**10 t rail transfer cart for factory bays**

**Who needs it and why**
- Steel and machinery factories move heavy assemblies between bays that no single crane covers.
- They need a flat, self-driven electric cart on rails, run by one person walking beside it.

**Load and duty**
- Payload 10 t; proof test at 12 t.
- Loads are craned onto bearers laid across the deck. Up to 70 % may stand over one axle.
- Load deck 2000 mm wide and at least 3.2 m long, no higher than 650 mm above the rails.
- Laden speed 20 to 30 m/min.
- Laden emergency stop within 1 m.

**Fits into**
- Track of 1435 mm gauge on P18 rail, with 40 mm heads flush with the floor and flange grooves 30 mm deep.
- The two insulated rails carry 36 V AC from a 5 kVA transformer. Neither pole may touch the cart's frame.
- Drive rated at 1.6 kW.
- Loading bays 4.2 m long.
- A 5 t crane lifts the empty cart for service.

**Environment**
- Indoors, dry and dusty, with swarf on the floor.
- At least 40 mm clear of the floor.

**People**
- It moves only while the driver holds a command, and warns by light and sound.
- One person beside the track can free a dead cart for towing, but cannot leave it unbraked.
- Electrical gear is serviced from one end, without lifting the cart or clearing its deck.

**Business**
- 60 carts a year, built to order.
- A middle-priced product: cost matters, but so does a long life with simple repairs.
- The maker is a steel fabricator with a small machine shop. Its lathe swings 300 mm and takes 1000 mm between centres.

## Design

**What the brief asks of the structure**

I allow 4.2 t for the empty cart, so 14.2 t rolls.

- With 70 % of the payload over one axle, a wheel carries (7000 + 2100) × 9.81 / 2 = 45 kN.
- A badly placed load could put all 10 t over one axle. That gives 59 kN a wheel, and I size the axles for it.
- Rolling resistance, taken as 1 % of the weight, is 1.4 kN.

**1. Wheels too large for our lathe**

A 260 wheel with a 20 flange would just fit the 300 swing. Its axle would lie 130 above the rail, and a gearbox case of 100 radius would clear the floor by only 30. I choose 300 treads, 340 over the flange, which leave 50 under the case. These wheels are sand-cast, milled and ground instead of turned.

**2. Box girders that straddle the wheels**

Rolled beams 200 deep could pass over the wheels and would be strong enough. The bearings would then hang on stools about 100 tall, which take every side thrust in bending.

I weld two box girders from 15 and 20 plate instead. Each wheel stands between the two webs, and the outer web lies directly over the axle bearing. Between the axles the girders are 488 deep, deck excluded.

The proof load at mid-wheelbase gives 118 kN × 2.6 m / 4 = 77 kN m, or 38 kN m a girder. On about 3.5 million mm³ of section modulus, with a strip of the deck, that is 11 MPa. Over the wheels 294 of web is left; there 59 kN × 0.102 m on the outer web alone gives 28 MPa. The girders are heavier than strength needs; I accept that mass for direct seats and simple plates.

Six box cross members join the girders, and five 20 × 120 ribs stiffen the 12 deck between them.

Slings hooked in under the deck would bend round the skirt, and one forgotten edge guard could cost a sling and drop the cart. Four M24 bosses, flush with the deck over the girders, therefore take screw-in swivel eyes. Two of the four may bear all the weight: 4.2 × 9.81 / 2 = 20.6 kN each, or 29 kN along a sling at 45°. Each boss has an 80 collar under the girder's top flange, so the pull doesn't hang on the boss's own weld. It reaches the webs through the deck's fillets: 200 of fillet at each web, with a throat of 4, would bear 13 MPa. The eyes come with the cart, each rated for 3 t or more in every direction, but aren't in the model yet.

**3. Axles in two halves**

An axle through both bearings is 1739 long, and our lathe takes 1000. Buying in long axles would put a key part outside the shop. I make each axle from two 868.5 halves of 42CrMo4, shrunk into a coupling 140 across and 320 long.

- **Grip:** 0.09 of shrink on 90 gives about 62 MPa. At a friction of 0.12 it holds 15 kN m, against a peak drive torque of 0.92 kN m.
- **Bending:** 59 kN acts 117.5 from the bearing, so 7.0 kN m. On a 90 seat that is 98 MPa with all the payload over one axle, and 73 MPa at the specified 70 %. I estimate the fatigue limit of a keyed seat at 130 MPa. Side thrust on the flanges and the bending across the coupling still have to be worked out.
- **Bearings:** spherical roller bearings 22215 tolerate the frame's small misalignments. Rings locate those on the left; those on the right float.

**4. Keeping the two rails apart**

A plain steel wheelset would short the supply. Insulating one wheel per axle would stop that, but leave the frame connected to a pole. So all four wheels sit on laminate sleeves between laminate discs. Two keys half a turn apart pass the torque without touching each other.

A collector shoe would run low in the dirt beside the rail. A sprung carbon brush on the back of each wheel uses the contact that the wheel already makes. Each brush has its own 80 A fuse.

**5. Drive and brake**

A chain drive would need tensioning and collect swarf. A bought three-stage gearbox rides on the drive axle, with a 1.6 kW, 36 V DC motor flanged to it.

| Drive axle | Value |
|---|---|
| Ratio | 56.35 |
| Speed | 1500 / 56.35 = 26.6 rpm, or 25.1 m/min |
| Rated torque | 10.2 N m × 56.35 × 0.8 = 459 N m |
| Rated pull | 459 / 0.15 = 3.1 kN |
| Needed at steady speed | 1.4 kN |
| Needed while starting in 2.5 s | 1.4 + 14.2 × 0.17 = 3.8 kN |
| Peak pull | 6.1 kN |
| Gearbox limit | 1000 N m, against 918 peak at 0.8 efficiency |

That 0.8 is a guess. Without losses the peak is 2 × 10.2 × 56.35 = 1150 N m, so the controller's limit must drop from 110 A to 95 A.

At peak the torque arm pushes with 918 / 0.395 = 2.3 kN on rubber buffers. Its M16 bolt passes 22 holes, so 3 of play each way absorbs welding scatter.

A spring-applied brake on the motor's tail is set to 9 N m, about 3.4 kN at the rails. A knob under the right skirt releases it through a cable. The knob has no latch, so the brake closes when it is let go.

A four-quadrant controller ramps the motor both ways, so no reversing contactor is needed.

**6. Electrical gear in a drawer**

A hatch in the deck would be blocked by the load. A fixed box with a front door would hide its rear connections. I put the gear in a 400 × 300 box on a drawer at the front.

It travels 310, which brings the back of the box 40 past the deck's edge, so the lid can open. The tray runs on four 608 bearings, and an index plunger latches it. Its leads hang in a U that draws up as the drawer comes out. Coded plugs let the drawer be wired and tested on the bench.

The drawer rails are bolted on, with slack and shims, because a welded frame cannot hold a drawer's tolerances.

**Making, at 60 carts a year**

- **Frame plates:** laser-cut S235, with bare land left for fillets where plates meet. No press tools.
- **Bearing seats:** 15 plate bent once. After welding, all four are milled to 12 and drilled in one setting.
- **Wheels and axle boxes:** sand castings, with draft and machining stock.
- **Axles, sleeves, covers and lifting bosses:** turned. Axle seats are ground.
- **Control box, lid and pendant holder:** folded DC01 sheet, powder coated.
- **Bought:** gearbox, motor, brake, bearings, switchgear, pendant, beacons and connectors.

**Assembly**

1. Lay the deck upside down. Weld on flanges, lifting bosses, ribs, inner webs, cross members, diaphragms and conduits, then close the girders.
2. Add seats, gussets, skirts, end plates and brackets. Machine the seats, then paint.
3. Slide the gearbox onto its half axle and shrink the halves of both axles into their couplings.
4. Fit insulated wheels, bearings and axle boxes, then motor and brake. Test the insulation.
5. Bolt the drawer rails to their hangers, shimmed to the finished tray. Lower in the wheelsets, fit the torque arm, and bolt the axle boxes into their seats over shims and dowels. Fit the brush gear, then the release cable.
6. Fit the beacons, then turn the cart onto its wheels. Roll in the tested drawer, plug it in, and fit its rear rollers and latch.
7. Fit holder, pendant, plates and the plugs that keep swarf out of the lifting bosses. Test the stops and proof-load.

For service, two bolts free each axle box from its seat, and oil pumped into the coupling frees a half axle.

**Check against the brief**

- **10 t payload, 12 t proof:** to be tested; calculated stresses are above.
- **Deck:** met, 3600 long (at least 3200), 2000 wide and 550 above the rails (at most 650).
- **Track:** met while the heads are flush; the flanges reach 20 into the 30 grooves, with 6.5 of play a side. The treads reach 42 past the heads, level with the floor, so worn rails would let them touch it. The treads must be cut back outside the heads, or the buyer asked for a lower floor there.
- **Dust and swarf:** to be tested. The fan's air is filtered, but the box's outlet slots are open and need a filter too.
- **Speed:** met by calculation, 25.1 m/min in a range of 20 to 30.
- **Drive power:** met, 1.6 kW. Estimated supply is 87 A × 36 V = 3.1 kVA, and 3.8 / 3.1 times that, 3.8 kVA, at the end of a start; the transformer gives 5.
- **Emergency stop within 1 m:** to be tested. Brake force alone gives 0.42² × 14.2 / (2 × 3.4) = 0.37 m, plus the brake's delay.
- **Overall length:** met, 3.69 m including the front knob, in bays of 4.2 m.
- **Crane limit:** met, 4.2 t of 5 t. The lift by its four eyes is to be tested.
- **40 floor clearance:** missed. Girders and gearbox clear 50, but the seat toes and axle boxes clear only 20, just outside the rails. That strip must be kept swept. Both parts, and the heels that brace the toes, must end 20 higher. The lower M20 bolts can't simply rise with them: their heads would no longer pass under the boxes, and their nuts would strike the outer webs. Another fastening has to be worked out.
- **Poles off the frame:** to be tested on every wheelset. The live wheels run only 5 beside the bearing seats, where swarf could bridge the gap; a guard or more room has to be worked out.
- **Hold-to-run:** to be tested with pendant and controller.
- **Warning by light and sound:** met, by a beacon with a sounder under each end. One under the front alone would be heard both ways, but the frame would hide its light from behind.
- **Towing release:** to be tested. I estimate 60 N at the knob and limit towing to 45 m/min, as the towed motor charges the capacitors.
- **Service from one end:** met for the gear in the drawer, missed for the motor, its brake, the wheels' brushes and their fuses, which are reached from under the cart, and for the rear beacon and scanner, which are reached from behind. Question for the buyer: may the first be serviced from a pit between the rails, and the others from the rear? The capacitors need 5 minutes to bleed to 5 V first.
- **Cost:** not costed.
- **Long life:** not shown; the lives of bearings, treads, insulating sleeves and brushes have to be worked out.

Other points stay open. If one wheel loses contact, its partner's 75 A brush and 80 A fuse carry 87 A; both must be larger, or the controller must cut the current. Nothing senses obstacles; the driver must watch the track. A load hides part of it, so a safety scanner at each end must stop the cart, from further off than the 0.37 m of braking plus all delays. Where the scanners can see past the drawer and the beacons, and how they join the stop chain, has to be worked out. The model below still lacks them, the swivel eyes, the outlet filter, the higher seat toes, heels and axle boxes, and whatever the treads, the brushes with their fuses and the gaps beside the live wheels turn out to need. All must be in it, and the buyer must have agreed to the servicing from pit and rear, before I release it.

design.py (build123d, millimetres) builds the pieces and their assembly, and ends with product, the parts list, where each made piece names the folder of its shop programs. Its other words: bodies: what moves as one, the first standing still; joins: how the copies of a body hold; joints: a tree, each at 0 in the pose drawn; after: joints that move first; holds_by: the pair that keeps a setting, or hand, or load; stops: copies that meet at the end of a range; couples: gears, screws, belts and cables; followers: pushed along until they touch; rolls: how it runs on the floor; springs: their two ends; cables: drawn only; order: each copy with the way it comes from, and how far; show: about six seconds of the product at work; along: threaded on before the wire is fixed; carries: the load of its use; yearly: how many are made in a year; spec: the ratings, loads, sizes and flows of such a product; drives: what moves each axis; tools: tool points with their payload; unit: two parts of one bought reducer or screw. Part 1 of 4:

FILE: design.py
"""Rail-powered transfer cart. x runs across the track, y along it with the control box at -y, and z up from the tips of the wheel flanges."""

import math

from build123d import *


SIDES = ENDS = (-1, 1)
CORNERS = [(side, end) for end in ENDS for side in SIDES]
STANDING = (Align.CENTER, Align.CENTER, Align.MIN)
HANGING = (Align.CENTER, Align.CENTER, Align.MAX)
TRACK = 20  # height of the rail heads
DRAFT = 1.5
CASTING_STOCK = 3
END_FLOAT = 0.2  # beside each located bearing
CLAMP_HOLE = 6.6  # holds a casting on the mill's plate

# Deck, skirts and end plates
DECK_L, DECK_W, DECK_T, DECK_Z = 3600, 2000, 12, TRACK + 550
DECK_CORNER, OVERHANG = 25, 8
DECK_HOLE, DECK_HOLE_AT = 16, (905, -1665)
UNDER_DECK = DECK_Z - DECK_T
SKIN_T = 10
SKIRT_X, SKIRT_Z = DECK_W / 2 - OVERHANG, TRACK + 400
INSIDE_X, INSIDE_Y = SKIRT_X - SKIN_T, DECK_L / 2 - OVERHANG - SKIN_T
EAR_Z, EAR_IN, EAR_OUT = TRACK + 230, 606, 900
CUTOUT_X, CUTOUT_Z = 405, TRACK + 357

# Track of 1435 gauge on P18 rail, and wheels
GAUGE, FLANGE_PLAY = 1435, 6.5
WHEEL_D, WHEEL_W, FLANGE_T = 300, 114, 25
FLANGE_D = WHEEL_D + 2 * TRACK
AXLE_Y, AXLE_Z = 1300, FLANGE_D / 2
FLANGE_TIP_T, FLANGE_ROOT, FLANGE_NOSE, WHEEL_CHAMFER = 22, 4, 8, 2
RIM_BORE, HUB_D, HUB_BORE, HUB_INSET = 244, 165, 125, 6.5
WHEEL_WEB_T, DISH_SLOPE, DISH_FILLET = 24, 6, 8
WHEEL_CLAMP_R, WHEEL_CLAMPS = 102, 6
WHEEL_X = GAUGE / 2 - FLANGE_PLAY - FLANGE_T
HUB_L = WHEEL_W - 2 * HUB_INSET

# Box girders
CLEARANCE = TRACK + 50
WEB_T, OUTER_WEB_X, INNER_WEB_X = 15, 862, 606  # outer face of the outer web, inner face of the inner one
GIRDER_ROOM = OUTER_WEB_X - INNER_WEB_X - 2 * WEB_T
GIRDER_X = (OUTER_WEB_X + INNER_WEB_X) / 2
TOP_FLANGE_T, WELD_LAND = 20, 13  # the flange stops short of webs and end plates, to leave room for its fillets and theirs
SNIPE = 15  # corner cut off a plate where it crosses a fillet
BOTTOM_FLANGE_T, FLANGE_LAND = 15, 16
BOSS_D, BOSS_COLLAR, BOSS_COLLAR_T, BOSS_PLAY, BOSS_Y = 50, 80, 22, 1, 1100  # lifting bosses, set through the deck and the top flanges
EYE_D, EYE_DEPTH, EYE_PLUG_L = 24, 48, 20
WEB_FOOT = CLEARANCE + BOTTOM_FLANGE_T
WHEEL_BAY_Y, INNER_NOTCH_Y = 1110, 1225
DIAPHRAGM_T, DIAPHRAGM_YS = 15, (-1025, -520, 0, 520, 1025)
CONDUIT_D, CONDUIT_WALL, CONDUIT_OFFSET, CONDUIT_Z = 33.7, 2.6, 50, TRACK + 385
CONDUIT_END, CONDUIT_BEND, CONDUIT_PLAY = 1050, 100, 0.4
CONDUIT_X = GIRDER_X - CONDUIT_OFFSET
CORD_Y, CORD_Z = 200, TRACK + 325  # where the pendant's cord leaves the left girder
GROMMET_HOLE, GROMMET_BORE, GROMMET_FLANGE, GROMMET_LIP, GROMMET_RIB = 50, 38, 4, 3, 0.6

# Bearing seats and gussets
BOX_X, BOX_TOP, BOX_SIDE = 855, 81, 89  # middle of an axle box, and its two feet from the axle
SHIM_T, SHIM_L, SHIM_W, SHIM_HOLE, SHIM_HOLE_AT = 1, 170, 50, 20.4, 22
SEAT_T, SEAT_W, SEAT_BEND, SEAT_TOE = 12, 100, 25, TRACK + 20  # the toes hang below the girders, close beside the wheels' treads, and rise and fall with them
SEAT_STOCK = 3  # milled off the four seats in one setting of the welded frame
SEAT_PAD_U, SEAT_PAD_V = (-71, 134), 64  # where the milled faces begin and end, from the axle
BOX_DOWEL, BOX_DOWEL_L, BOX_DOWEL_AT = 16, 28, 78  # takes the flange thrust
SEAT_Z, SEAT_Y = AXLE_Z + BOX_TOP + SHIM_T, AXLE_Y - BOX_SIDE - SHIM_T
BOX_DOWEL_DEPTH = BOX_DOWEL_L - SEAT_T - SHIM_T
SEAT_TOP, SEAT_BACK, SEAT_EDGE = SEAT_Z + SEAT_T, SEAT_Y - SEAT_T, BOX_X + SEAT_W / 2
TOP_BOLT, SIDE_BOLT, BOX_BOLT_HOLE = 108, 108, 22
WINDOW_W, WINDOW_H = 110, 56
NUT_NOTCH_W, NUT_NOTCH_L = 64, 40  # in the bottom flange, for an axle box's lower nut and its spanner
DEEP_GUSSET_Y, DEEP_GUSSET_T, DEEP_GUSSET_TOE = 1025, 15, 892
GUSSET_YS, GUSSET_T, GUSSET_TOE = (1274, 1532), 12, 896
SEAT_RIB_T, SEAT_RIB_W = 10, 38
HEEL_L, HEEL_H, HEEL_TAIL, HEEL_X = 55, 28, 20, 896

# Cross members and deck ribs
CROSS_T, CROSS_W, CROSS_FLANGE_W, CROSS_FLANGE_T = 15, 200, 240, 20
DEEP_CROSS_YS, DEEP_CROSS_Z, AXLE_CROSS_Z = (-750, -250, 250, 750), TRACK + 95, TRACK + 300
RIB_T, RIB_H, RIB_XS = 20, 120, (-400, -200, 0, 200, 400)
DUCT_D, DUCT_WALL, DUCT_L, DUCT_X, DUCT_Z = 48.3, 3.2, 230, 100, TRACK + 470
LONG_DUCT_Y, LONG_DUCT_L = DEEP_CROSS_YS[0] - DUCT_L / 2, AXLE_Y - DEEP_CROSS_YS[0] + DUCT_L  # for the rear beacon's lead

# Axles: each is two stepped halves shrunk into a coupling, as the lathe takes only 1000
JOURNAL_D, WHEEL_SEAT, AXLE_BODY, GEARBOX_SEAT = 75, 90, 100, 95
AXLE_FIT, GEARBOX_PLAY = 0.02, 0.03  # bearings and seal sleeves go on warm, wheels are pressed on, the gearbox slides on
AXLE_FILLET, AXLE_LEAD_IN, AXLE_GAP, CENTRE_DEPTH = 1.5, 1, 1, 6
COUPLING_D, COUPLING_L, COUPLING_SHRINK = 140, 320, 0.09  # it goes on at 220 C and holds 15 kN m
RELEASE_PORT, RELEASE_PORT_DEPTH, RELEASE_BORE = 8, 14, 4  # oil pumped in here frees a half
AXLE_KEY, AXLE_KEY_DEPTH, HUB_KEY_DEPTH = (25, 14), 9, 5.4  # DIN 6885
KEY_L = 90
INSULATOR_FIT, DISC_D, DISC_BORE, DISC_T = 0.08, 155, WHEEL_SEAT + 0.2, 6
SHRINK = 0.03  # taken off the bore of a sleeve
SLEEVE_KEY_R, SLEEVE_KEY_REACH = 5, 55  # a milled keyway, deep enough for its round corners
SLEEVE_D, SLEEVE_L, SLEEVE_FLANGE, SLEEVE_FLANGE_T = 85, 40, 110, 8
SEAL_D, SEAL_W = 100, 9  # lip seal 85 x 100 x 9
BEARING_D, BEARING_W = 130, 31  # spherical roller bearing 22215
RING_T, RING_BORE = 2, 116
RETAINER_D, RETAINER_T, RETAINER_PITCH, RETAINER_DEPTH = 86, 10, 40, 21
HUB_X = WHEEL_X + HUB_INSET
BEARING_X = BOX_X - BEARING_W / 2
AXLE_END = BEARING_X + BEARING_W - 1

# Axle boxes and their covers
BOX_R, BOX_BOSS_R, BOX_W, BOX_FOOT_W = 84, 80, 60, 50
BOX_EAR_T, BOX_EAR_END, BOX_CORNER, BOLT_SPOT = 28, 22, 34, 20  # the cast corner clears the seat's unmilled bend wherever welding leaves it
BOX_CLAMPS = [(-68, 52), (58, 66), (-73, -82)]
COVER_D, COVER_T, COVER_PCD, COVER_BOLTS = 160, 10, 145, 6
COVER_BOLT, COVER_BOLT_HOLE = 6, 6.6
SPIGOT_D, COVER_SPIGOT = BEARING_D - 0.06, (BOX_W - BEARING_W) / 2 - RING_T - END_FLOAT
CROWN_D, CROWN_H = 110, 4
RECESS_D, COVER_RECESS = 66, 8.5  # for the retainer's bolts as the axle floats
SEAL_WEB_BORE, SEAL_WEB_T = 90, 4
SEAL_AT = COVER_T - SEAL_WEB_T - SEAL_W

# Gearbox: a bought three-stage helical unit whose hollow shaft rides on the drive axle
STAGES = [(52, 18, 117), (70, 17, 68), (90, 19, 68)]  # wheel, pinion, centres; from the axle to the motor
WHEEL_SPANS = [(-58, -8), (-4, 26), (30, 52)]
RATIO = math.prod(wheel / pinion for wheel, pinion, _ in STAGES)
SHAFT_AT = [sum(stage[2] for stage in STAGES[:k]) for k in range(4)]
GEARBOX_X, HOLLOW_D, HOLLOW_L, LAYSHAFT_D, INPUT_D = -370, 120, 180, 20, 35  # it lies left of the drawer, with its oil plugs toward the cart's front
CASE_R, CASE_SMALL_R, CASE_W, CASE_ROOM, CASE_WALL, MOTOR_FACE = 100, 85, 170, 124, 9, 100
INPUT_BEARING_D, INPUT_BEARING_W, INPUT_BEARING_AT = 62, 14, 78
OIL_PLUG_ANGLES = (130, 180, 230)  # breather and filler, level, drain
ARM_PIN, ARM_T, ARM_W, ARM_HOLE = 395, 20, 70, 22  # the M16 bolt has 3 each way in the arm and in the frame's lug, for the scatter of welding
BUFFER_D, BUFFER_L, BUFFER_SQUEEZE, BUFFER_WASHER = 60, 25, 1, (17, 60, 4)
LUG_T, LUG_W = 15, 80

# Motor and brake
MOTOR_RPM, MOTOR_WATTS, EFFICIENCY = 1500, 1600, 0.8
MOTOR_D, MOTOR_L, MOTOR_FLANGE, MOTOR_FLANGE_T = 160, 290, 170, 14
MOTOR_SPIGOT, MOTOR_SPIGOT_H, MOTOR_PCD, MOTOR_TAP_DEPTH = 95, 4, 200, 18
MOTOR_SHAFT, MOTOR_SEAT, MOTOR_SEAT_L, MOTOR_TAIL = 22, 19, 40, 20
MOTOR_KEY, BRAKE_KEY = (6, 6, 32, 3.5, 2.8), (6, 6, 20, 3.5, 2.8)  # DIN 6885: width, height, length, depth in shaft and hub
TERMINAL_BOX, TERMINAL_AT = (70, 50, 128), 218
BRAKE_D, BRAKE_L, BRAKE_PCD, BRAKE_DISC, BRAKE_PLATE, BRAKE_GAP, BRAKE_HUB, BRAKE_HUB_L = 128, 48.4, 112, 9, 7, 0.2, 34, 20

# Hand release: a knob under the right skirt pulls the brake's lever through a Bowden cable, so that a dead cart is freed for towing from beside the track.
# Nothing latches: the brake's springs draw lever and knob back when the knob is let go
RELEASE_AT, RELEASE_L, RELEASE_SWING, RELEASE_EYE = 32, 150, 10, 16
RELEASE_PULL = round(RELEASE_L * math.sin(math.radians(RELEASE_SWING)))
KNOB_Y, KNOB_Z, KNOB_D, KNOB_STEM, KNOB_STEM_L = -1120, TRACK + 380, 32, 6, 48
PULL_BUSH_D, PULL_BUSH_PITCH, PULL_BUSH_L, PULL_BUSH_HEAD = 12, 1.5, 56, 6
RELEASE_LUG_X, RELEASE_LUG_W, RELEASE_LUG_T = 190, 34, 8
ADJUSTER_D, ADJUSTER_L, ADJUSTER_OUT, ADJUSTER_HEAD = 8, 30, 13, 10  # it takes up the scatter of welding and leaves the wire 1 slack
CASING_D, PULL_WIRE_D = 6, 2

# Brush gear
BRUSH_R, BRUSH_W, BRUSH_H, BRUSH_L, BRUSH_PLAY = 145, 20, 32, 45, 0.3
BRUSH_Y, BRUSH_REACH = AXLE_Y - BRUSH_R, WHEEL_X - INNER_WEB_X
GUIDE_W, GUIDE_H, GUIDE_L, GUIDE_PITCH, GUIDE_TAP_DEPTH, GUIDE_AIR = 30, 60, 74, 46, 17, 8
PAD_L, PAD_BELOW, PAD_ABOVE, PAD_T, PAD_PITCH = 110, 45, 98, 12, 84
FUSE_AT, FUSE_PITCH, FUSE_EARS, FUSE_SEAT, FUSE_T, LUG_PALM, CONE_WASHER = 62, 30, 40, 14, 1, 2, (6.4, 14, 1.5)  # the lead's fuse, on two steel studs
SPRING_D, SPRING_WIRE, SPRING_COILS, SPRING_FREE = 18, 1.4, 9, 60
SPRING_L = BRUSH_REACH - BRUSH_L
CLIP_Z, CLIP_REACH, CLIP_RISE, CLIP_T, CLIP_SPACER = TRACK + 285, 15, 7, 2, 24
LEAD_D, JUMPER_D, TAP_D, WIRE_D, CORD_D = 8, 9.5, 5, 2.4, 9
PIGTAIL_D, PIGTAIL_BEND = 6, 22  # bare copper rope of 16 mm2

# Control drawer: hangers, rails and tray
DRAWER_TRAVEL, LID_OPEN = 310, 92.5  # right out, the open lid leans on the deck's edge, 10 degrees past its balance
HANGER, HANGER_T, HANGER_X, HANGER_Z, HANGER_MITRE = 50, 5, 220.5, TRACK + 140, 54  # nothing lies in an angle's root, so its fillet is left off
REAR_HANGER_Y, REAR_HANGER_Z = -1410, TRACK + 196
RAIL_T, RAIL_H, RAIL_END, RAIL_CORNER = 5, 62, -1364, 22  # the rear corner stays 12 from the turning axle
# The rails are bolted to the welded hangers and set to the tray as it was built: wide holes give 3 each way in height and length, and a pack of 0 to 6 shims as much across
RAIL_BOLT, RAIL_BOLT_AT, RAIL_BOLT_PITCH, RAIL_HOLE, HANGER_HOLE, RAIL_WASHER = 6, 28, 26, 6.6, 12, (6.6, 22, 2)
RAIL_BOLT_Z = (REAR_HANGER_Z + AXLE_CROSS_Z) / 2
RAIL_SHIMS, RAIL_EAR_W, RAIL_EAR_H = 3, 36, 54
TRAY, TRAY_L, TRAY_T, TRAY_PLAY = 40, 460, 4, 1
ROLLER, ROLLER_PLAY, ROLLER_SPACER = (8, 22, 7), 0.4, 4  # ball bearing 608
FRONT_ROLLER_Y, REAR_ROLLER_Y, SLOT_Z, LOBE_R = -1770, -1384, TRACK + 174, 12
STRIP_T, STRIP_H, STRIP_L, STRIP_SCREW_YS = 3, 15, 390, (-1765, -1645, -1525, -1405)  # acetal side guide
LATCH_D, LATCH_PITCH, LATCH_THREAD, LATCH_PIN, LATCH_TRAVEL, LATCH_HOLE, LATCH_Y, LATCH_AIR = 10, 1, 17, 5, 5, 6, -1717, 1.5  # index plunger
LIP_H, LIP_HALF = 44, 208
CABINET_W, CABINET_D, CABINET_Z, CABINET_FRONT, SHEET_T = 400, 300, TRACK + 150, -1830, 1.5
CABINET_Y, CABINET_BACK = CABINET_FRONT + CABINET_D / 2, CABINET_FRONT + CABINET_D
LID_Z, LID_H, LID_PLAY, GASKET_T, GASKET_W, GASKET_SQUEEZE = TRACK + 350, 20, 1, 4, 10, 1.2
CABINET_H = LID_Z - SHEET_T - GASKET_T + GASKET_SQUEEZE - CABINET_Z
CORNER_GAP = 0.2
RAIL_X, TRAY_Z = HANGER_X - RAIL_SHIMS * SHIM_T - RAIL_T, CABINET_Z - TRAY_T
TRAY_X, FRONT_ROLLER_Z = RAIL_X - STRIP_T - TRAY_PLAY, TRAY_Z - ROLLER[1] / 2
TRAY_BAR_YS, MOUNT_X = (-1790, -1562), 110
SELECTOR_X, STOP_BUTTON_X, DISCONNECT_X, PANEL_Z, PANEL_HOLE = -55, 48, 143, TRACK + 238, 22.3
SIDE_PLATE_L, SIDE_PLATE_H, SIDE_PLATE_Y, SIDE_PLATE_Z, SIDE_PLATE_LAP = 190, 80, -1688, TRACK + 236, 16
SIDE_GASKET_T, SIDE_GASKET_GAP = 2, 1.6
LOCK_Y, LOCK_D, LOCK_FLAT, LOCK_GRIP, CAM_L = -1790, 19, 16, 16.2, 35
CATCH_W, CATCH_LEG, CATCH_RAMP = 60, 16, 12  # the catch slopes up, so that the cam draws the lid onto its gasket
HINGE_X, HINGE_L, HINGE_D, HINGE_LEAF = 130, 40, 6, 20
HINGE_Y, HINGE_Z = CABINET_BACK + 6, LID_Z - LID_H - 4
HINGE_SCREW_PITCH, HINGE_SCREW_DROP, CLINCH_HOLE = 24, 14, 5.4
# Each job has its own code, a rib at its own angle, so that no plug enters another job's socket. They are plugged with the drawer out, and 18 of room lies between their rings
SOCKET_CODES = {"A": -105, "B": -35, "C": 35, "D": 105, "E": -70, "F": 0, "G": 70}
LEFT_RAIL, RIGHT_RAIL, MOTOR_PLUS, MOTOR_MINUS, PENDANT_CODE, BRAKE_CODE, BEACON_CODE = SOCKET_CODES
BOX_CODES = [PENDANT_CODE, BRAKE_CODE, LEFT_RAIL, LEFT_RAIL, RIGHT_RAIL, RIGHT_RAIL, MOTOR_PLUS, MOTOR_MINUS, BEACON_CODE]
MOTOR_CODES = [MOTOR_PLUS, MOTOR_MINUS, BRAKE_CODE]
SOCKET_STEP, SOCKET_Z, PLUG_RING, CODE_RIB = 44, TRACK + 288, 26, (2, 1.5)
SOCKET_XS = [SOCKET_STEP * (k - len(BOX_CODES) // 2) for k in range(len(BOX_CODES))]
SOCKET_D, SOCKET_PITCH, SOCKET_TAIL, SOCKET_FLANGE, SOCKET_L, SOCKET_BORE, ELBOW_AT, ELBOW_DROP = 20, 1.5, 14, 4, 16, 14, 30, 34
GLAND_XS, GLAND_Y, GLAND_D, GLAND_PITCH, GLAND_H = (-155, -120, -85, -50, 15, 50, 85, 120, 155), -1434, 16, 1.5, 24
GLAND_BAR_Z, GLAND_BAR_T, GLAND_BAR_LAND, LOOP_Z = TRACK + 360, 8, 18, TRACK + 75  # the leads hang in a U from here, which draws up as the drawer comes out
FAN_X, FAN_Z, FAN_S, FAN_T, FAN_PITCH, FAN_BORE, FAN_HUB, FILTER_T = -128, TRACK + 210, 92, 25, 82.5, 88, 37, 10
VENT_XS, VENT_Z, VENT_W, VENT_H = [40 + 12 * k for k in range(12)], TRACK + 210, 6, 70

# Switchgear on the backplate
BACKPLATE_W, BACKPLATE_D, BACKPLATE_T, BACKPLATE_Y, SPACER_H = 384, 260, 5, -1675, 5
BACKPLATE_TOP = CABINET_Z + SHEET_T + SPACER_H + BACKPLATE_T
FOOT_T = 4
SINK_W, SINK_L, SINK_H, SINK_BASE, SINK_WALL, SINK_FOOT, SINK_FIN, SINK_FIN_XS = 96, 120, 70, 10, 3, 13, 2, (5, 15, 25, 35)  # a tunnel of fins in front of the fan
CAN_D, CAN_H, CAN_POST, CAN_PITCH, CAN_XS, CAN_Y = 76, 143, 5, 32, (-14, 68, 150), -1725
BUS_W, BUS_T = 20, 3
SWITCHGEAR = {  # centre, and where its two feet lie from there
    "Precharge resistor-1": ((155, -1790), (30, 0)),
    "Braking resistor-1": ((24, -1790), (69, 0)),
    "Heat sink-1": ((FAN_X, -1628), (55, 0)),
    "Control fuse-1": ((-36, -1578), (0, 19)),
    "Main contactor-1": ((-36, -1642), (0, 29)),
    "Breaker-1": ((20, -1615), (0, 46)),
    "Controller-1": ((112, -1612), (40, 52)),
    **{f"Capacitor-{k}": ((x, CAN_Y), (33, 33)) for k, x in enumerate(CAN_XS, 1)},
}
BRIDGE_FEET, THERMOSTAT_AT = (0, 38), (30, -40)
BOARD_W, BOARD_D, BOARD_T, BOARD_AT, BOARD_INSET, STANDOFF_H = 126, 112, 1.6, (-123, -1746), 5, 15
BOARD_HOLES = [(side * (BOARD_W / 2 - BOARD_INSET), end * (BOARD_D / 2 - BOARD_INSET)) for side, end in CORNERS]
BOARD_FUSES = [(-56, 25), (-56, -31)]
PLUG_PITCH, HEADER_D, HEADER_H, HEADER_FLOOR, HEADER_WALL, PLUG_TOP = 5, 8.6, 12, 3.5, 0.9, 22
POLES = {3: "Three-pole", 4: "Four-pole", 5: "Five-pole", 6: "Six-pole", 8: "Eight-pole", 10: "Ten-pole"}
BOARD_PLUGS = {"link": (-42, 47, 3), "loads": (-13, 47, 4), "drive": (27, 47, 8), "outputs": (47.5, 24, 5), "stops": (-32, -47, 6), "pendant": (22, -47, 10)}  # middle and poles; no two are alike

# Beacon, pendant holder and data plates
BEACON_AT, BEACON_D, BEACON_TOP, BEACON_RING_Z, BEACON_TIP = (351, -1720), 94, TRACK + 362, TRACK + 301, TRACK + 205
BEACON_FLANGE, BEACON_PCD, BEACON_ENTRY, BRACKET_T = 120, 109, 6.5, 6
HOLDER_Y, HOLDER_L, HOLDER_OUT, HOLDER_T = 270, 300, 128, 2
HOLDER_TOP, HOLDER_KNEE, HOLDER_TOE = TRACK + 277, TRACK + 172, TRACK + 72
HOLDER_BOLTS, HOLDER_BOLT_Z = (-90, 90), TRACK + 250
PENDANT_L, PENDANT_W, PENDANT_H, PENDANT_R = 210, 72, 50, 6
PLATE_L, PLATE_H, PLATE_T, PLATE_YS, PLATE_Z, RIVET_INSET, RIVET_D = 210, 145, 1, (-39, -251), TRACK + 147, 8, 3
RIVETS = [(side * (PLATE_L / 2 - RIVET_INSET), end * (PLATE_H / 2 - RIVET_INSET)) for side, end in CORNERS]

# Standard fasteners by thread
HEX_HEADS = {4: (7, 2.8), 6: (10, 4), 8: (13, 5.3), 10: (16, 6.4), 16: (24, 10), 20: (30, 12.5)}  # ISO 4017: across flats, height
NUT_HEIGHTS = {4: (3.2, 5), 6: (5.2, 7), 8: (6.8, 9.2), 16: (14.8, 19.6), 20: (18, 24)}  # lock nuts: hexagon, over all
WEDGE_WASHERS, WEDGE_T = {8: (8.7, 13.5), 10: (10.7, 16.6)}, 2.5  # DIN 25201
WASHERS = {6: (6.4, 12, 1.6), 8: (8.4, 16, 1.6), 20: (21, 37, 3)}  # ISO 7089
CAP_HEADS = {3: (5.5, 2.5), 4: (7, 3), 5: (8.5, 4), 6: (10, 5), 8: (13, 6), 10: (16, 8)}  # ISO 4762: diameter, socket
BUTTON_HEADS = {4: (7.6, 2.2, 2.5), 6: (10.5, 3.3, 4)}  # ISO 7380: diameter, height, socket


def both_ways(points):
    """A half outline and its mirror image across the second axis."""
    return [*points, *[(-u, v) for u, v in reversed(points)]]


def feet(offset):
    return [offset, (-offset[0], -offset[1])]


def polar(radius, count, start=0):
    return [(radius * math.cos(math.radians(start + 360 * k / count)), radius * math.sin(math.radians(start + 360 * k / count))) for k in range(count)]


def near(things, *points):
    return [things.sort_by_distance(point)[0] for point in points]


# ---- Frame. Flat plates lie about their middle plane.


def make_deck():
    with BuildPart() as deck:
        with BuildSketch():
            RectangleRounded(DECK_W, DECK_L, DECK_CORNER)
            with Locations(DECK_HOLE_AT):
                Circle(DECK_HOLE / 2, mode=Mode.SUBTRACT)
            with Locations(*[(side * GIRDER_X, end * BOSS_Y) for side, end in CORNERS]):
                Circle((BOSS_D + BOSS_PLAY) / 2, mode=Mode.SUBTRACT)
        extrude(amount=DECK_T / 2, both=True)
    return deck.part


def make_end_plate():
    with BuildPart() as plate:
        with BuildSketch():
            Polygon(*both_ways([(CUTOUT_X, CUTOUT_Z), (EAR_IN, EAR_Z), (EAR_OUT, EAR_Z), (SKIRT_X, SKIRT_Z), (SKIRT_X, UNDER_DECK)]), align=None)
        extrude(amount=SKIN_T / 2, both=True)
    return plate.part


def make_skirt():
    with BuildPart() as skirt:
        Box(2 * INSIDE_Y, UNDER_DECK - SKIRT_Z, SKIN_T)
    return skirt.part


def web_outline(notch_y):
    """A girder's web: deep between the axles, notched over them."""
    with BuildSketch() as web:
        Polygon(*both_ways([(notch_y, WEB_FOOT), (notch_y, SEAT_TOP), (INSIDE_Y, SEAT_TOP), (INSIDE_Y, UNDER_DECK)]), align=None)
        fillet(near(web.vertices(), *[(end * notch_y, SEAT_TOP) for end in ENDS]), SEAT_BEND + SEAT_T + SEAT_STOCK - 1)
    return web.sketch


def outer_web():
    with BuildPart() as web:
        with BuildSketch():
            add(web_outline(SEAT_BACK))
            with Locations(*[(end * (AXLE_Y + TOP_BOLT), SEAT_TOP) for end in ENDS]):
                RectangleRounded(WINDOW_W, 2 * WINDOW_H, 8, mode=Mode.SUBTRACT)  # window for the axle box's nut
        extrude(amount=WEB_T / 2, both=True)
    return web.part


def make_right_web():
    with BuildPart() as web:
        add(outer_web())
        with Locations((KNOB_Y, KNOB_Z)):
            Hole(PULL_BUSH_D / 2)  # tapped for the brake release
    return web.part


def make_left_web():
    with BuildPart() as web:
        add(outer_web())
        with Locations((CORD_Y, CORD_Z)):
            Hole(GLAND_D / 2)  # tapped for the cord's gland
        with Locations(*[(HOLDER_Y + y, HOLDER_BOLT_Z) for y in HOLDER_BOLTS]):
            Hole(8 / 2)
        with Locations(*[(y, PLATE_Z) for y in PLATE_YS]), Locations(*RIVETS):
            Hole(RIVET_D / 2)
    return web.part


def make_inner_web():
    with BuildPart() as web:
        with BuildSketch():
            add(web_outline(INNER_NOTCH_Y))
            with Locations(*[(end * BRUSH_Y, AXLE_Z) for end in ENDS]):
                RectangleRounded(GUIDE_W + 2 * GUIDE_AIR, GUIDE_H + 2 * GUIDE_AIR, GUIDE_AIR, mode=Mode.SUBTRACT)
                with GridLocations(PAD_PITCH, 0, 2, 1):
                    Circle(8 / 2, mode=Mode.SUBTRACT)
            with Locations(*[(end * WHEEL_BAY_Y, CONDUIT_Z) for end in ENDS]):
                Circle(GROMMET_HOLE / 2, mode=Mode.SUBTRACT)
            with Locations(*[(end * (BRUSH_Y - CLIP_REACH), CLIP_Z) for end in ENDS]):
                Circle(5 / 2, mode=Mode.SUBTRACT)
        extrude(amount=WEB_T / 2, both=True)
    return web.part


def make_top_flange():
    with BuildPart() as flange:
        Box(GIRDER_ROOM - 2 * WELD_LAND, 2 * (INSIDE_Y - WELD_LAND), TOP_FLANGE_T)
        with GridLocations(0, 2 * BOSS_Y, 1, 2):
            Hole((BOSS_D + BOSS_PLAY) / 2)
    return flange.part


def make_lifting_boss():
    """Tapped for a swivel eye; z = 0 is flush with the deck, and the collar bears on the top flange from below."""
    with BuildPart() as boss:
        Cylinder(BOSS_D / 2, DECK_T + TOP_FLANGE_T, align=HANGING)
        with Locations((0, 0, -DECK_T - TOP_FLANGE_T)):
            Cylinder(BOSS_COLLAR / 2, BOSS_COLLAR_T, align=HANGING)
        Hole(EYE_D / 2, EYE_DEPTH)
    return boss.part


def make_boss_plug():
    with BuildPart() as plug:
        Cylinder(EYE_D / 2, EYE_PLUG_L, align=HANGING)
        with Locations((0, 0, -8)):
            add(hexagon(12, 8), mode=Mode.SUBTRACT)
    return plug.part


def make_bottom_flange():
    inside, prong, seat_in = INNER_WEB_X - FLANGE_LAND, INNER_WEB_X + WEB_T + FLANGE_LAND, SEAT_EDGE - SEAT_W
    with BuildPart() as flange:
        with BuildSketch() as plan:
            Polygon(*both_ways([(INNER_NOTCH_Y, inside), (INNER_NOTCH_Y, prong), (WHEEL_BAY_Y, prong), (WHEEL_BAY_Y, seat_in), (SEAT_BACK, seat_in), (SEAT_BACK, SEAT_EDGE)]), align=None)
            fillet(near(plan.vertices(), *[(end * WHEEL_BAY_Y, x) for end in ENDS for x in (prong, seat_in)]), 20)
            with Locations(*[(end * SEAT_BACK, BOX_X) for end in ENDS]):
                RectangleRounded(2 * NUT_NOTCH_L, NUT_NOTCH_W, 8, mode=Mode.SUBTRACT)
        extrude(amount=BOTTOM_FLANGE_T / 2, both=True)
    return flange.part


def diaphragm(foot):
    with BuildPart() as plate:
        with BuildSketch():
            with Locations((0, foot)):
                Rectangle(GIRDER_ROOM, UNDER_DECK - TOP_FLANGE_T - foot, align=(Align.CENTER, Align.MIN))
            with Locations(*[(-CONDUIT_OFFSET, z) for z in (CONDUIT_Z, CORD_Z)]):
                Circle((CONDUIT_D + CONDUIT_PLAY) / 2, mode=Mode.SUBTRACT)  # for a conduit, or as a vent
        extrude(amount=DIAPHRAGM_T / 2, both=True)
    return plate.part


def make_diaphragm():
    return diaphragm(WEB_FOOT)


def make_end_diaphragm():
    return diaphragm(SEAT_TOP)


def cross_web(foot):
    with BuildPart() as web:
        with BuildSketch() as outline:
            with Locations((0, foot + CROSS_FLANGE_T)):
                Rectangle(2 * INNER_WEB_X, UNDER_DECK - foot - CROSS_FLANGE_T, align=(Align.CENTER, Align.MIN))
            with Locations(*[(x, UNDER_DECK) for x in RIB_XS]):
                Rectangle(RIB_T + 1, 2 * RIB_H, mode=Mode.SUBTRACT)
            chamfer(outline.vertices().group_by(Axis.Y)[-1], SNIPE)
            with Locations(*[(side * DUCT_X, DUCT_Z) for side in SIDES]):
                Circle((DUCT_D + CONDUIT_PLAY) / 2, mode=Mode.SUBTRACT)  # for a cable duct, or as a vent
        extrude(amount=CROSS_T / 2, both=True)
    return web.part


def make_deep_cross_web():
    return cross_web(DEEP_CROSS_Z)


def make_axle_cross_web():
    return cross_web(AXLE_CROSS_Z)


def make_cross_flange():
    with BuildPart() as flange:
        Box(2 * INNER_WEB_X, CROSS_FLANGE_W, CROSS_FLANGE_T)
    return flange.part


def make_deck_rib():
    with BuildPart() as rib:
        Box(RIB_T, RIB_H, 2 * INSIDE_Y)
    return rib.part


def tube(d, wall, length):
    with BuildPart() as pipe:
        Cylinder(d / 2, length, align=STANDING)
        Hole(d / 2 - wall)
    return pipe.part


def make_girder_conduit():
    return tube(CONDUIT_D, CONDUIT_WALL, 2 * CONDUIT_END)


PENDANT_CONDUIT_LEGS = (CONDUIT_END + CORD_Y, OUTER_WEB_X - WEB_T - CONDUIT_X)


def make_pendant_conduit():
    """It bends out to the gland in the web, so that a new cord can be pushed through the closed girder."""
    along, across = PENDANT_CONDUIT_LEGS
    with BuildPart() as pipe:
        with BuildLine() as path:
            FilletPolyline((0, 0), (0, along), (-across, along), radius=CONDUIT_BEND)
        with BuildSketch(Plane.XZ):
            Circle(CONDUIT_D / 2)
            Circle(CONDUIT_D / 2 - CONDUIT_WALL, mode=Mode.SUBTRACT)
        sweep(path=path.line)
    return pipe.part


def make_cable_duct():
    return tube(DUCT_D, DUCT_WALL, DUCT_L)


def make_long_duct():
    return tube(DUCT_D, DUCT_WALL, LONG_DUCT_L)


def bent_strip(path, t, radius):
    """The section of a strip whose outside follows the path, turning left at each bend."""
    points = [Vector(p) for p in path]
    lefts = [Vector(0, 0, 1).cross(b - a).normalized() for a, b in zip(points, points[1:])]
    inside = [p + (a + b) * (t / (1 + a.dot(b))) for p, a, b in zip(points, [lefts[0], *lefts], [*lefts, lefts[-1]])]
    with BuildSketch() as section:
        Polygon(*points, *reversed(inside), align=None)
        fillet(near(section.vertices(), *inside[1:-1]), radius)
        fillet(near(section.vertices(), *points[1:-1]), radius + t)
    return section.sketch


SEAT_PATH = [(INSIDE_Y, SEAT_TOP), (SEAT_BACK, SEAT_TOP), (SEAT_BACK, SEAT_TOE)]
SEAT_HOLES = [(AXLE_Y + TOP_BOLT, SEAT_TOP), (SEAT_BACK, AXLE_Z - SIDE_BOLT)]


def make_bearing_seat():
    with BuildPart() as seat:
        extrude(bent_strip(SEAT_PATH, SEAT_T + SEAT_STOCK, SEAT_BEND), amount=SEAT_W / 2, both=True)
        with BuildSketch():
            with Locations((AXLE_Y + SEAT_PAD_U[0], SEAT_Z)):
                Rectangle(SEAT_PAD_U[1] - SEAT_PAD_U[0], 2 * SEAT_STOCK, align=(Align.MIN, Align.MAX))
            with Locations((SEAT_Y, SEAT_TOE)):
                Rectangle(2 * SEAT_STOCK, AXLE_Z + SEAT_PAD_V - SEAT_TOE, align=Align.MIN)
        extrude(amount=SEAT_W / 2, both=True, mode=Mode.SUBTRACT)
        with Locations(Plane(SEAT_HOLES[0], z_dir=(0, 1, 0)), Plane(SEAT_HOLES[1], z_dir=(-1, 0, 0))):
            Hole(BOX_BOLT_HOLE / 2, SEAT_T)
        with Locations(Plane((AXLE_Y + BOX_DOWEL_AT, SEAT_TOP), z_dir=(0, 1, 0))):
            Hole(BOX_DOWEL / 2 + 0.02, SEAT_T)
    return seat.part


def gusset_outline(toe, foot):
    with BuildSketch() as outline:
        Polygon((OUTER_WEB_X, foot), (toe, foot), (INSIDE_X, SKIRT_Z), (INSIDE_X, UNDER_DECK), (OUTER_WEB_X, UNDER_DECK), align=None)
        chamfer(outline.vertices().group_by(Axis.Y)[-1], SNIPE)
    return outline.sketch


def make_deep_gusset():
    with BuildPart() as gusset:
        extrude(gusset_outline(DEEP_GUSSET_TOE, WEB_FOOT), amount=DEEP_GUSSET_T / 2, both=True)
    return gusset.part


def make_wheel_gusset():
    with BuildPart() as gusset:
        extrude(gusset_outline(GUSSET_TOE, SEAT_TOP), amount=GUSSET_T / 2, both=True)
    return gusset.part


def make_seat_rib():
    start = DEEP_GUSSET_Y + DEEP_GUSSET_T / 2
    with BuildPart() as rib:
        with Locations(((start + SEAT_BACK) / 2, 0)):
            Box(SEAT_BACK - start, SEAT_RIB_W, SEAT_RIB_T)
    return rib.part


def make_seat_heel():
    with BuildPart() as heel:
        with BuildSketch():
            Polygon((0, 0), (-HEEL_L, 0), (-HEEL_L, -HEEL_TAIL), (0, -HEEL_H), align=None)
        extrude(amount=SEAT_RIB_T / 2, both=True)
    return heel.part


def make_torque_lug():
    reach = DEEP_CROSS_YS[0] - CROSS_W / 2 + AXLE_Y - ARM_PIN
    with BuildPart() as lug:
        with BuildSketch():
            Circle(LUG_W / 2)
            Rectangle(reach, LUG_W, align=(Align.MIN, Align.CENTER))
            Circle(ARM_HOLE / 2, mode=Mode.SUBTRACT)
        extrude(amount=LUG_T / 2, both=True)
    return lug.part


def make_release_lug():
    """It hangs from the cross member over the drive axle, and takes the thrust of the release cable's casing."""
    with BuildPart() as lug:
        with BuildSketch():
            Circle(RELEASE_LUG_W / 2)
            Rectangle(RELEASE_LUG_W, AXLE_CROSS_Z - AXLE_Z, align=(Align.CENTER, Align.MIN))
            Circle(ADJUSTER_D / 2, mode=Mode.SUBTRACT)
        extrude(amount=RELEASE_LUG_T / 2, both=True)
    return lug.part


def make_gland_bar():
    start, end = GLAND_XS[0] - GLAND_BAR_LAND, GLAND_XS[-1] + GLAND_BAR_LAND
    with BuildPart() as bar:
        with BuildSketch() as outline:
            with Locations((start, -GLAND_BAR_LAND)):
                Rectangle(end - start, GLAND_BAR_LAND - GLAND_Y - AXLE_Y - CROSS_W / 2, align=Align.MIN)
            fillet(outline.vertices().group_by(Axis.Y)[0], 8)
            with Locations(*[(x, 0) for x in GLAND_XS]):
                Circle(GLAND_D / 2, mode=Mode.SUBTRACT)
        extrude(amount=GLAND_BAR_T)
    return bar.part


def make_beacon_bracket():
    reach = BEACON_AT[1] + INSIDE_Y
    with BuildPart() as bracket:
        with BuildSketch():
            Circle(reach + 4)
            Rectangle(2 * reach + 8, reach, align=(Align.CENTER, Align.MAX))
            split(bisect_by=Plane.XZ.offset(reach), keep=Keep.BOTTOM)
            Circle(12, mode=Mode.SUBTRACT)
            with Locations(*polar(BEACON_PCD / 2, 3, 90)):
                Circle(4 / 2, mode=Mode.SUBTRACT)
        extrude(amount=BRACKET_T / 2, both=True)
    return bracket.part


# ---- Wheelsets. Round pieces lie along z, with their keyways toward +x.


def key_shape(width, height, length):
    with BuildPart() as key:
        with BuildSketch(Plane.YZ):
            SlotOverall(length, width, rotation=90)
        extrude(amount=height)
    return key.part


def seat_bore(d, depth):
    """The room for a seal or spigot, down from z = 0, with its lead-in."""
    with BuildPart() as room:
        Cylinder(d / 2, depth, align=HANGING)
        Cone(d / 2, d / 2 + 0.5, 0.5, align=HANGING)
    return room.part


def hub_keyway(width, reach):
    with BuildPart() as keyway:
        Box(reach, width, 400, align=(Align.MIN, Align.CENTER, Align.CENTER))
    return keyway.part


def wheel_dishes():
    """The cast hollows on both sides of a wheel's web."""
    middle, rim, hub = WHEEL_W / 2, RIM_BORE / 2, HUB_D / 2
    lean = math.tan(math.radians(DISH_SLOPE))
    deep, past = middle - WHEEL_WEB_T / 2, 2 * CASTING_STOCK
    with BuildPart() as dishes:
        with BuildSketch(Plane.XZ) as section:
            Polygon((hub - past * lean, -past), (rim + past * lean, -past), (rim - deep * lean, deep), (hub + deep * lean, deep), align=None)
            fillet(section.vertices().group_by(Axis.Y)[-1], DISH_FILLET)
        revolve(axis=Axis.Z)
        mirror(about=Plane.XY.offset(middle))
    return dishes.part


def wheel_section():
    """Half a wheel as machined, from the back of its flange, without the dishes."""
    tread, flange, bore, step = WHEEL_D / 2, FLANGE_D / 2, HUB_BORE / 2, (HUB_D + RIM_BORE) / 4
    with BuildSketch() as section:
        Polygon((bore, HUB_INSET), (step, HUB_INSET), (step, 0), (flange, 0), (flange, FLANGE_TIP_T), (tread, FLANGE_T), (tread, WHEEL_W),
                (step, WHEEL_W), (step, WHEEL_W - HUB_INSET), (bore, WHEEL_W - HUB_INSET), align=None)
        fillet(near(section.vertices(), (tread, FLANGE_T)), FLANGE_ROOT)
        fillet(near(section.vertices(), (flange, FLANGE_TIP_T)), FLANGE_NOSE)
        chamfer(near(section.vertices(), (flange, 0), (tread, WHEEL_W)), WHEEL_CHAMFER)
        chamfer(section.vertices().group_by(Axis.X)[0], 1)
    return section.sketch


def make_wheel():
    with BuildPart() as wheel:
        revolve(Plane.XZ * wheel_section(), axis=Axis.Z)
        add(wheel_dishes(), mode=Mode.SUBTRACT)
        add(hub_keyway(AXLE_KEY[0], HUB_BORE / 2 + HUB_KEY_DEPTH), mode=Mode.SUBTRACT)
        with Locations(*polar(WHEEL_CLAMP_R, WHEEL_CLAMPS)):
            Hole(CLAMP_HOLE / 2)
    return wheel.part


def bush(d, bore, length, edge=0.5):
    with BuildPart() as ring:
        Cylinder(d / 2, length, align=STANDING)
        Hole(bore / 2)
        chamfer(ring.edges().filter_by(GeomType.CIRCLE), edge)
    return ring.part


def make_insulating_sleeve():
    """Its two keyways lie half a turn apart, so that no metal joins wheel and axle."""
    with BuildPart() as sleeve:
        add(bush(HUB_BORE + INSULATOR_FIT, WHEEL_SEAT - SHRINK, HUB_L, 1))
        with BuildSketch():
            RectangleRounded(SLEEVE_KEY_REACH, AXLE_KEY[0], SLEEVE_KEY_R, align=(Align.MIN, Align.CENTER))
        extrude(amount=HUB_L, mode=Mode.SUBTRACT)
        with Locations(Rot(0, 0, 180) * Pos(HUB_BORE / 2 - AXLE_KEY_DEPTH, 0, HUB_L / 2)):
            add(key_shape(*AXLE_KEY, KEY_L), mode=Mode.SUBTRACT)
    return sleeve.part


def make_insulating_disc():
    return bush(DISC_D, DISC_BORE, DISC_T, AXLE_FILLET)


AXLE_STEPS = [  # diameter and outer end of each length of a half axle, from the middle of the track
    (WHEEL_SEAT + COUPLING_SHRINK, COUPLING_L / 2), (GEARBOX_SEAT - GEARBOX_PLAY, HOLLOW_L / 2 - GEARBOX_X), (AXLE_BODY, HUB_X - DISC_T),
    (WHEEL_SEAT + AXLE_FIT, BEARING_X - SLEEVE_L), (JOURNAL_D + AXLE_FIT, AXLE_END)]
WHEEL_KEYWAY, GEARBOX_KEYWAY = (WHEEL_SEAT, HUB_X + HUB_L / 2), (GEARBOX_SEAT, -GEARBOX_X)  # seat, middle


def half_axle(keyways):
    starts = [AXLE_GAP, *[end for _, end in AXLE_STEPS]]
    shoulders = [sorted([(a / 2, at), (b / 2, at)]) for (a, at), (b, _) in zip(AXLE_STEPS, AXLE_STEPS[1:])]
    with BuildPart() as bar:
        with BuildSketch(Plane.XZ) as section:
            Polygon((0, AXLE_GAP), *[(d / 2, z) for (d, end), start in zip(AXLE_STEPS, starts) for z in (start, end)], (0, AXLE_END), align=None)
            fillet(near(section.vertices(), *[root for root, _ in shoulders]), AXLE_FILLET)
            chamfer(near(section.vertices(), *[edge for _, edge in shoulders]), AXLE_LEAD_IN / 2)
            chamfer(near(section.vertices(), (WHEEL_SEAT / 2, AXLE_GAP), (JOURNAL_D / 2, AXLE_END)), AXLE_LEAD_IN)
        revolve(axis=Axis.Z)
        with Locations(*[(seat / 2 - AXLE_KEY_DEPTH, 0, at) for seat, at in keyways]):
            add(key_shape(*AXLE_KEY, KEY_L), mode=Mode.SUBTRACT)
        with Locations(Plane.XY.offset(AXLE_END), -Plane.XY.offset(AXLE_GAP)):
            Cone(0, CENTRE_DEPTH * math.tan(math.radians(30)), CENTRE_DEPTH, align=HANGING, mode=Mode.SUBTRACT)
        with Locations(*[(0, side * RETAINER_PITCH / 2, AXLE_END) for side in SIDES]):
            Hole(10 / 2, RETAINER_DEPTH)
    return bar.part


def make_drive_axle():
    return half_axle([WHEEL_KEYWAY, GEARBOX_KEYWAY])


def make_half_axle():
    return half_axle([WHEEL_KEYWAY])


RELEASE_PORTS = [Plane((COUPLING_D / 2, 0, COUPLING_L / 2 + side * COUPLING_L / 4), z_dir=(1, 0, 0)) for side in SIDES]


def make_axle_coupling():
    with BuildPart() as coupling:
        add(bush(COUPLING_D, WHEEL_SEAT, COUPLING_L, AXLE_FILLET))
        with Locations(*RELEASE_PORTS):
            CounterBoreHole(RELEASE_BORE / 2, RELEASE_PORT / 2, RELEASE_PORT_DEPTH, COUPLING_D / 2)
    return coupling.part


SPACER = (GEARBOX_SEAT + 10, GEARBOX_SEAT + 0.2, -GEARBOX_X - (HOLLOW_L + COUPLING_L) / 2)  # outside, bore, length


def make_long_spacer():
    return bush(*SPACER)


def make_seal_sleeve():
    """Its flange holds the wheel's outer disc."""
    with BuildPart() as sleeve:
        Cylinder(SLEEVE_D / 2, SLEEVE_L, align=STANDING)
        Cylinder(SLEEVE_FLANGE / 2, SLEEVE_FLANGE_T, align=STANDING)
        chamfer(sleeve.faces().sort_by(Axis.Z)[-1].edges(), 1)
        Hole((JOURNAL_D - SHRINK) / 2)
        chamfer(sleeve.edges().filter_by(GeomType.CIRCLE).group_by(SortBy.RADIUS)[0], AXLE_FILLET)
        fillet(sleeve.faces().filter_by(Plane.XY).sort_by(Axis.Z)[1].inner_wires().edges(), AXLE_FILLET)
    return sleeve.part


def make_locating_ring():
    return tube(BEARING_D - 0.4, (BEARING_D - 0.4 - RING_BORE) / 2, RING_T)


def make_retainer():
    with BuildPart() as retainer:
        Cylinder(RETAINER_D / 2, RETAINER_T, align=STANDING)
        with GridLocations(0, RETAINER_PITCH, 1, 2):
            Hole(11 / 2)
    return retainer.part


def axle_box_casting():
    """A crane-type corner box: x toward the cart's end, y up, with stock on its feet, bolt faces, bosses and bore."""
    s, top_end, low_end = CASTING_STOCK, TOP_BOLT + BOX_EAR_END, -SIDE_BOLT - BOX_EAR_END
    under, inside = BOX_TOP - BOX_EAR_T - 2, BOX_EAR_T - BOX_SIDE + 2
    with BuildPart() as box:
        with BuildSketch() as outline:
            Circle(BOX_R - 0.5)
            Polygon((inside, low_end), (inside, 0), (0, under), (top_end, under), (top_end, BOX_TOP + s), (BOX_CORNER - BOX_SIDE, BOX_TOP + s),
                    (-BOX_SIDE - s, BOX_TOP - BOX_CORNER), (-BOX_SIDE - s, low_end), align=None)
            fillet(outline.vertices(), 6)
        extrude(amount=BOX_FOOT_W / 2, both=True, taper=DRAFT)
        with BuildSketch(Plane.XY.offset(BOX_FOOT_W / 2)):
            Circle(BOX_BOSS_R)
        boss = extrude(amount=(BOX_W - BOX_FOOT_W) / 2 + s, taper=2 * DRAFT)
        mirror(boss, about=Plane.XY)
        fillet([edge for edge in box.edges().filter_by(GeomType.CIRCLE) if abs(edge.radius - BOX_BOSS_R) < 1e-3], 2)
        Hole(BEARING_D / 2 - s - 1)
    return box.part


def make_axle_box():
    with BuildPart() as box:
        add(axle_box_casting())
        with BuildSketch():
            with Locations((0, BOX_TOP)):
                Rectangle(400, 20, align=(Align.CENTER, Align.MIN))
            with Locations((-BOX_SIDE, 0)):
                Rectangle(20, 400, align=(Align.MAX, Align.CENTER))
            with Locations((TOP_BOLT - BOLT_SPOT - 10, BOX_TOP - BOX_EAR_T)):
                RectangleRounded(100, 20.1, 10, align=(Align.MIN, Align.MAX))
            with Locations((BOX_EAR_T - BOX_SIDE, BOLT_SPOT + 10 - SIDE_BOLT)):
                RectangleRounded(20.1, 100, 10, align=(Align.MIN, Align.MAX))
        extrude(amount=BOX_W, both=True, mode=Mode.SUBTRACT)
        Box(400, 400, BOX_W, mode=Mode.INTERSECT)
        with Locations(Plane.XY.offset(BOX_W / 2), -Plane.XY.offset(-BOX_W / 2)):
            CounterSinkHole(BEARING_D / 2, BEARING_D / 2 + 1, counter_sink_angle=90)
        with Locations(*polar(COVER_PCD / 2, COVER_BOLTS)):
            Hole(COVER_BOLT_HOLE / 2)
        with Locations(Plane((BOX_DOWEL_AT, BOX_TOP), z_dir=(0, 1, 0))):
            Hole(BOX_DOWEL / 2, BOX_DOWEL_DEPTH)
        with Locations(Plane((TOP_BOLT, BOX_TOP), z_dir=(0, 1, 0)), Plane((-BOX_SIDE, -SIDE_BOLT), z_dir=(-1, 0, 0))):
            Hole(BOX_BOLT_HOLE / 2, BOX_EAR_T + 1)
        with Locations(*BOX_CLAMPS):
            Hole(CLAMP_HOLE / 2)
    return box.part


def cover_body(hole):
    """Flange and spigot of a bearing cover; z = 0 bears on the axle box."""
    with BuildPart() as cover:
        Cylinder(COVER_D / 2, COVER_T, align=STANDING)
        Cylinder(SPIGOT_D / 2, COVER_SPIGOT, align=HANGING)
        chamfer(cover.faces().sort_by(Axis.Z)[0].edges() + cover.faces().sort_by(Axis.Z)[-1].edges(), 1)
        with Locations(*polar(COVER_PCD / 2, COVER_BOLTS)):
            Hole(hole / 2)
    return cover.part

def make_outer_cover():
    with BuildPart() as cover:
        add(cover_body(COVER_BOLT_HOLE))
        with Locations((0, 0, COVER_T)):
            Cone(CROWN_D / 2, CROWN_D / 2 - CROWN_H, CROWN_H, align=STANDING)
        Cylinder(RING_BORE / 2, COVER_SPIGOT, align=HANGING, mode=Mode.SUBTRACT)
        Cylinder(RECESS_D / 2, COVER_RECESS, align=STANDING, mode=Mode.SUBTRACT)
        Hole(10 / 2)  # M10 x 1 for the grease nipple
    return cover.part


def make_inner_cover():
    with BuildPart() as cover:
        add(cover_body(COVER_BOLT))
        with Locations((0, 0, SEAL_AT)):
            Cylinder(RING_BORE / 2, COVER_SPIGOT, align=HANGING, mode=Mode.SUBTRACT)
        with Locations(Plane((0, 0, SEAL_AT), z_dir=(0, 0, -1))):
            add(seat_bore(SEAL_D, SEAL_W), mode=Mode.SUBTRACT)
        Hole(SEAL_WEB_BORE / 2)
    return cover.part


def make_shim():
    with BuildPart() as shim:
        with Locations((SHIM_HOLE_AT - SHIM_L / 2, 0)):
            Box(SHIM_L, SHIM_W, SHIM_T, align=STANDING)
        Hole(SHIM_HOLE / 2)
        with Locations((BOX_DOWEL_AT - TOP_BOLT, 0)):
            Hole(BOX_DOWEL / 2 + 0.2)
    return shim.part


# ---- Gearbox. z runs along the axle from its middle, x toward the motor. Its gears are drawn as their pitch cylinders

MOTOR_SCREWS = [(SHAFT_AT[3] + x, y) for x, y in polar(MOTOR_PCD / 2, 4, 45)]


def case_outline(inset):
    with BuildSketch() as outline:
        Circle(CASE_R - inset)
        with Locations((SHAFT_AT[3], 0)):
            Circle(CASE_SMALL_R - inset)
        make_hull()
    return outline.sketch


def make_gearbox_case():
    with BuildPart() as case:
        extrude(case_outline(0), amount=CASE_W / 2, both=True)
        fillet(case.faces().filter_by(Plane.XY).edges(), 8)
        with BuildSketch(), Locations((SHAFT_AT[3], 0)):
            RectangleRounded(MOTOR_FLANGE, MOTOR_FLANGE - 2, 14)
        extrude(amount=MOTOR_FACE)
        with BuildSketch(Plane.XZ):
            SlotCenterPoint((ARM_PIN - ARM_W, 0), (ARM_PIN, 0), ARM_W)
            with Locations((ARM_PIN, 0)):
                Circle(ARM_HOLE / 2, mode=Mode.SUBTRACT)
        extrude(amount=ARM_T / 2, both=True)
        for angle in OIL_PLUG_ANGLES:
            with Locations(Rot(0, 0, angle) * Pos(CASE_R - 2, 0) * Rot(0, 90, 0)):
                add(hexagon(19, 9))
        extrude(case_outline(CASE_WALL), amount=CASE_ROOM / 2, both=True, mode=Mode.SUBTRACT)
        Hole(HOLLOW_D / 2 + 0.03)
        with Locations(*[(at, 0) for at in SHAFT_AT[1:3]]):
            Cylinder(LAYSHAFT_D / 2 + 0.03, CASE_ROOM + 2 * LAYSHAFT_D, mode=Mode.SUBTRACT)
        with Locations((SHAFT_AT[3], 0, MOTOR_FACE)):
            add(seat_bore(MOTOR_SPIGOT, MOTOR_SPIGOT_H), mode=Mode.SUBTRACT)
            Hole(INPUT_D / 2 + 0.03, MOTOR_FACE)
        with Locations((SHAFT_AT[3], 0, INPUT_BEARING_AT)):
            Cylinder(INPUT_BEARING_D / 2 + 0.03, INPUT_BEARING_W + END_FLOAT, mode=Mode.SUBTRACT)
        with Locations((0, 0, MOTOR_FACE)), Locations(*MOTOR_SCREWS):
            Hole(8 / 2, MOTOR_TAP_DEPTH)
    return case.part


def pitch_cylinder(stage, wheel):
    (*teeth, centres), (start, end) = STAGES[stage], WHEEL_SPANS[stage]
    with BuildPart() as gear, Locations((0, 0, start)):
        Cylinder(centres * teeth[0 if wheel else 1] / sum(teeth) - 0.1, end - start, align=STANDING)
    return gear.part


def make_gearbox_output():
    with BuildPart() as shaft:
        add(pitch_cylinder(0, True))
        Cylinder(HOLLOW_D / 2, HOLLOW_L)
        Hole(GEARBOX_SEAT / 2)
        chamfer(shaft.edges().filter_by(GeomType.CIRCLE).group_by(SortBy.RADIUS)[0], AXLE_FILLET)
        add(hub_keyway(AXLE_KEY[0], GEARBOX_SEAT / 2 + HUB_KEY_DEPTH), mode=Mode.SUBTRACT)
    return shaft.part


def layshaft(stage):
    with BuildPart() as shaft:
        Cylinder(LAYSHAFT_D / 2, CASE_ROOM + 2 * (LAYSHAFT_D - END_FLOAT))
        add([pitch_cylinder(stage, False), pitch_cylinder(stage + 1, True)])
    return shaft.part


def make_gearbox_third_shaft():
    return layshaft(0)


def make_gearbox_second_shaft():
    return layshaft(1)


def make_gearbox_input():
    start, end = WHEEL_SPANS[2][1], MOTOR_FACE - MOTOR_SPIGOT_H
    with BuildPart() as shaft:
        add(pitch_cylinder(2, False))
        with Locations((0, 0, start + 1)):
            Cylinder(INPUT_D / 2, end - start - 1, align=STANDING)
            Cylinder(LAYSHAFT_D / 2, 2)
        with Locations((0, 0, INPUT_BEARING_AT)):
            Cylinder(INPUT_BEARING_D / 2, INPUT_BEARING_W)
        with Locations((0, 0, end)):
            add(seat_bore(MOTOR_SEAT, MOTOR_SEAT_L + 1), mode=Mode.SUBTRACT)
            Box(MOTOR_SEAT / 2 + MOTOR_KEY[4], MOTOR_KEY[0], MOTOR_SEAT_L, align=(Align.MIN, Align.CENTER, Align.MAX), mode=Mode.SUBTRACT)
    return shaft.part


# ---- Brush gear. z points at the wheel from the inner web's face, y is upright.


def make_brush_pad():
    with BuildPart() as pad:
        with BuildSketch():
            with Locations((0, -PAD_BELOW)):
                RectangleRounded(PAD_L, PAD_BELOW + PAD_ABOVE, 8, align=(Align.CENTER, Align.MIN))
            with Locations((0, FUSE_AT)), GridLocations(FUSE_EARS, 0, 2, 1):
                Circle(5 / 2, mode=Mode.SUBTRACT)
            Circle(8 / 2, mode=Mode.SUBTRACT)  # for the pigtail
            with GridLocations(PAD_PITCH, 0, 2, 1):
                Circle(9 / 2, mode=Mode.SUBTRACT)
            with GridLocations(0, GUIDE_PITCH, 1, 2):
                Circle(6.6 / 2, mode=Mode.SUBTRACT)
        extrude(amount=-PAD_T)
    return pad.part


def make_brush_guide():
    with BuildPart() as guide:
        with BuildSketch():
            Rectangle(GUIDE_W, GUIDE_H)
            Rectangle(BRUSH_W + BRUSH_PLAY, BRUSH_H + BRUSH_PLAY, mode=Mode.SUBTRACT)
        extrude(amount=GUIDE_L)
        with GridLocations(0, GUIDE_PITCH, 1, 2):
            Hole(6 / 2, GUIDE_TAP_DEPTH)
    return guide.part


def make_brush_spring():
    return tube(SPRING_D, SPRING_WIRE, SPRING_L)


# ---- Control drawer


def angle_bar(leg, t, length, hand=1):
    """Equal angle along z from 0, heel on the axis, legs along +y and along x to one hand."""
    with BuildPart() as bar:
        with BuildSketch():
            Rectangle(leg, leg, align=(Align.MIN if hand > 0 else Align.MAX, Align.MIN))
            with Locations((hand * (t + leg / 2), t + leg / 2)):
                Rectangle(leg, leg, mode=Mode.SUBTRACT)
        extrude(amount=length)
    return bar.part


RAIL_BOLT_PAIR = feet((0, RAIL_BOLT_PITCH / 2))
RAIL_EARS = [(y + RAIL_BOLT_AT, RAIL_BOLT_Z) for y in (-INSIDE_Y, REAR_HANGER_Y)]


def hanger_holes(foot):
    return [(0, RAIL_BOLT_AT, RAIL_BOLT_Z + z - foot) for _, z in RAIL_BOLT_PAIR]


def drilled_angle(foot, top, hand=1):
    with BuildPart() as bar:
        add(angle_bar(HANGER, HANGER_T, top - foot, hand))
        with Locations(*[Plane(at, z_dir=(1, 0, 0)) for at in hanger_holes(foot)]):
            Hole(HANGER_HOLE / 2)
    return bar.part


def front_hanger(hand):
    with BuildPart() as hanger:
        add(drilled_angle(HANGER_Z, UNDER_DECK, hand))
        split(bisect_by=Plane.XY.rotated((0, -hand * HANGER_MITRE, 0)))
    return hanger.part


def make_left_hanger():
    return front_hanger(-1)


def make_right_hanger():
    return front_hanger(1)
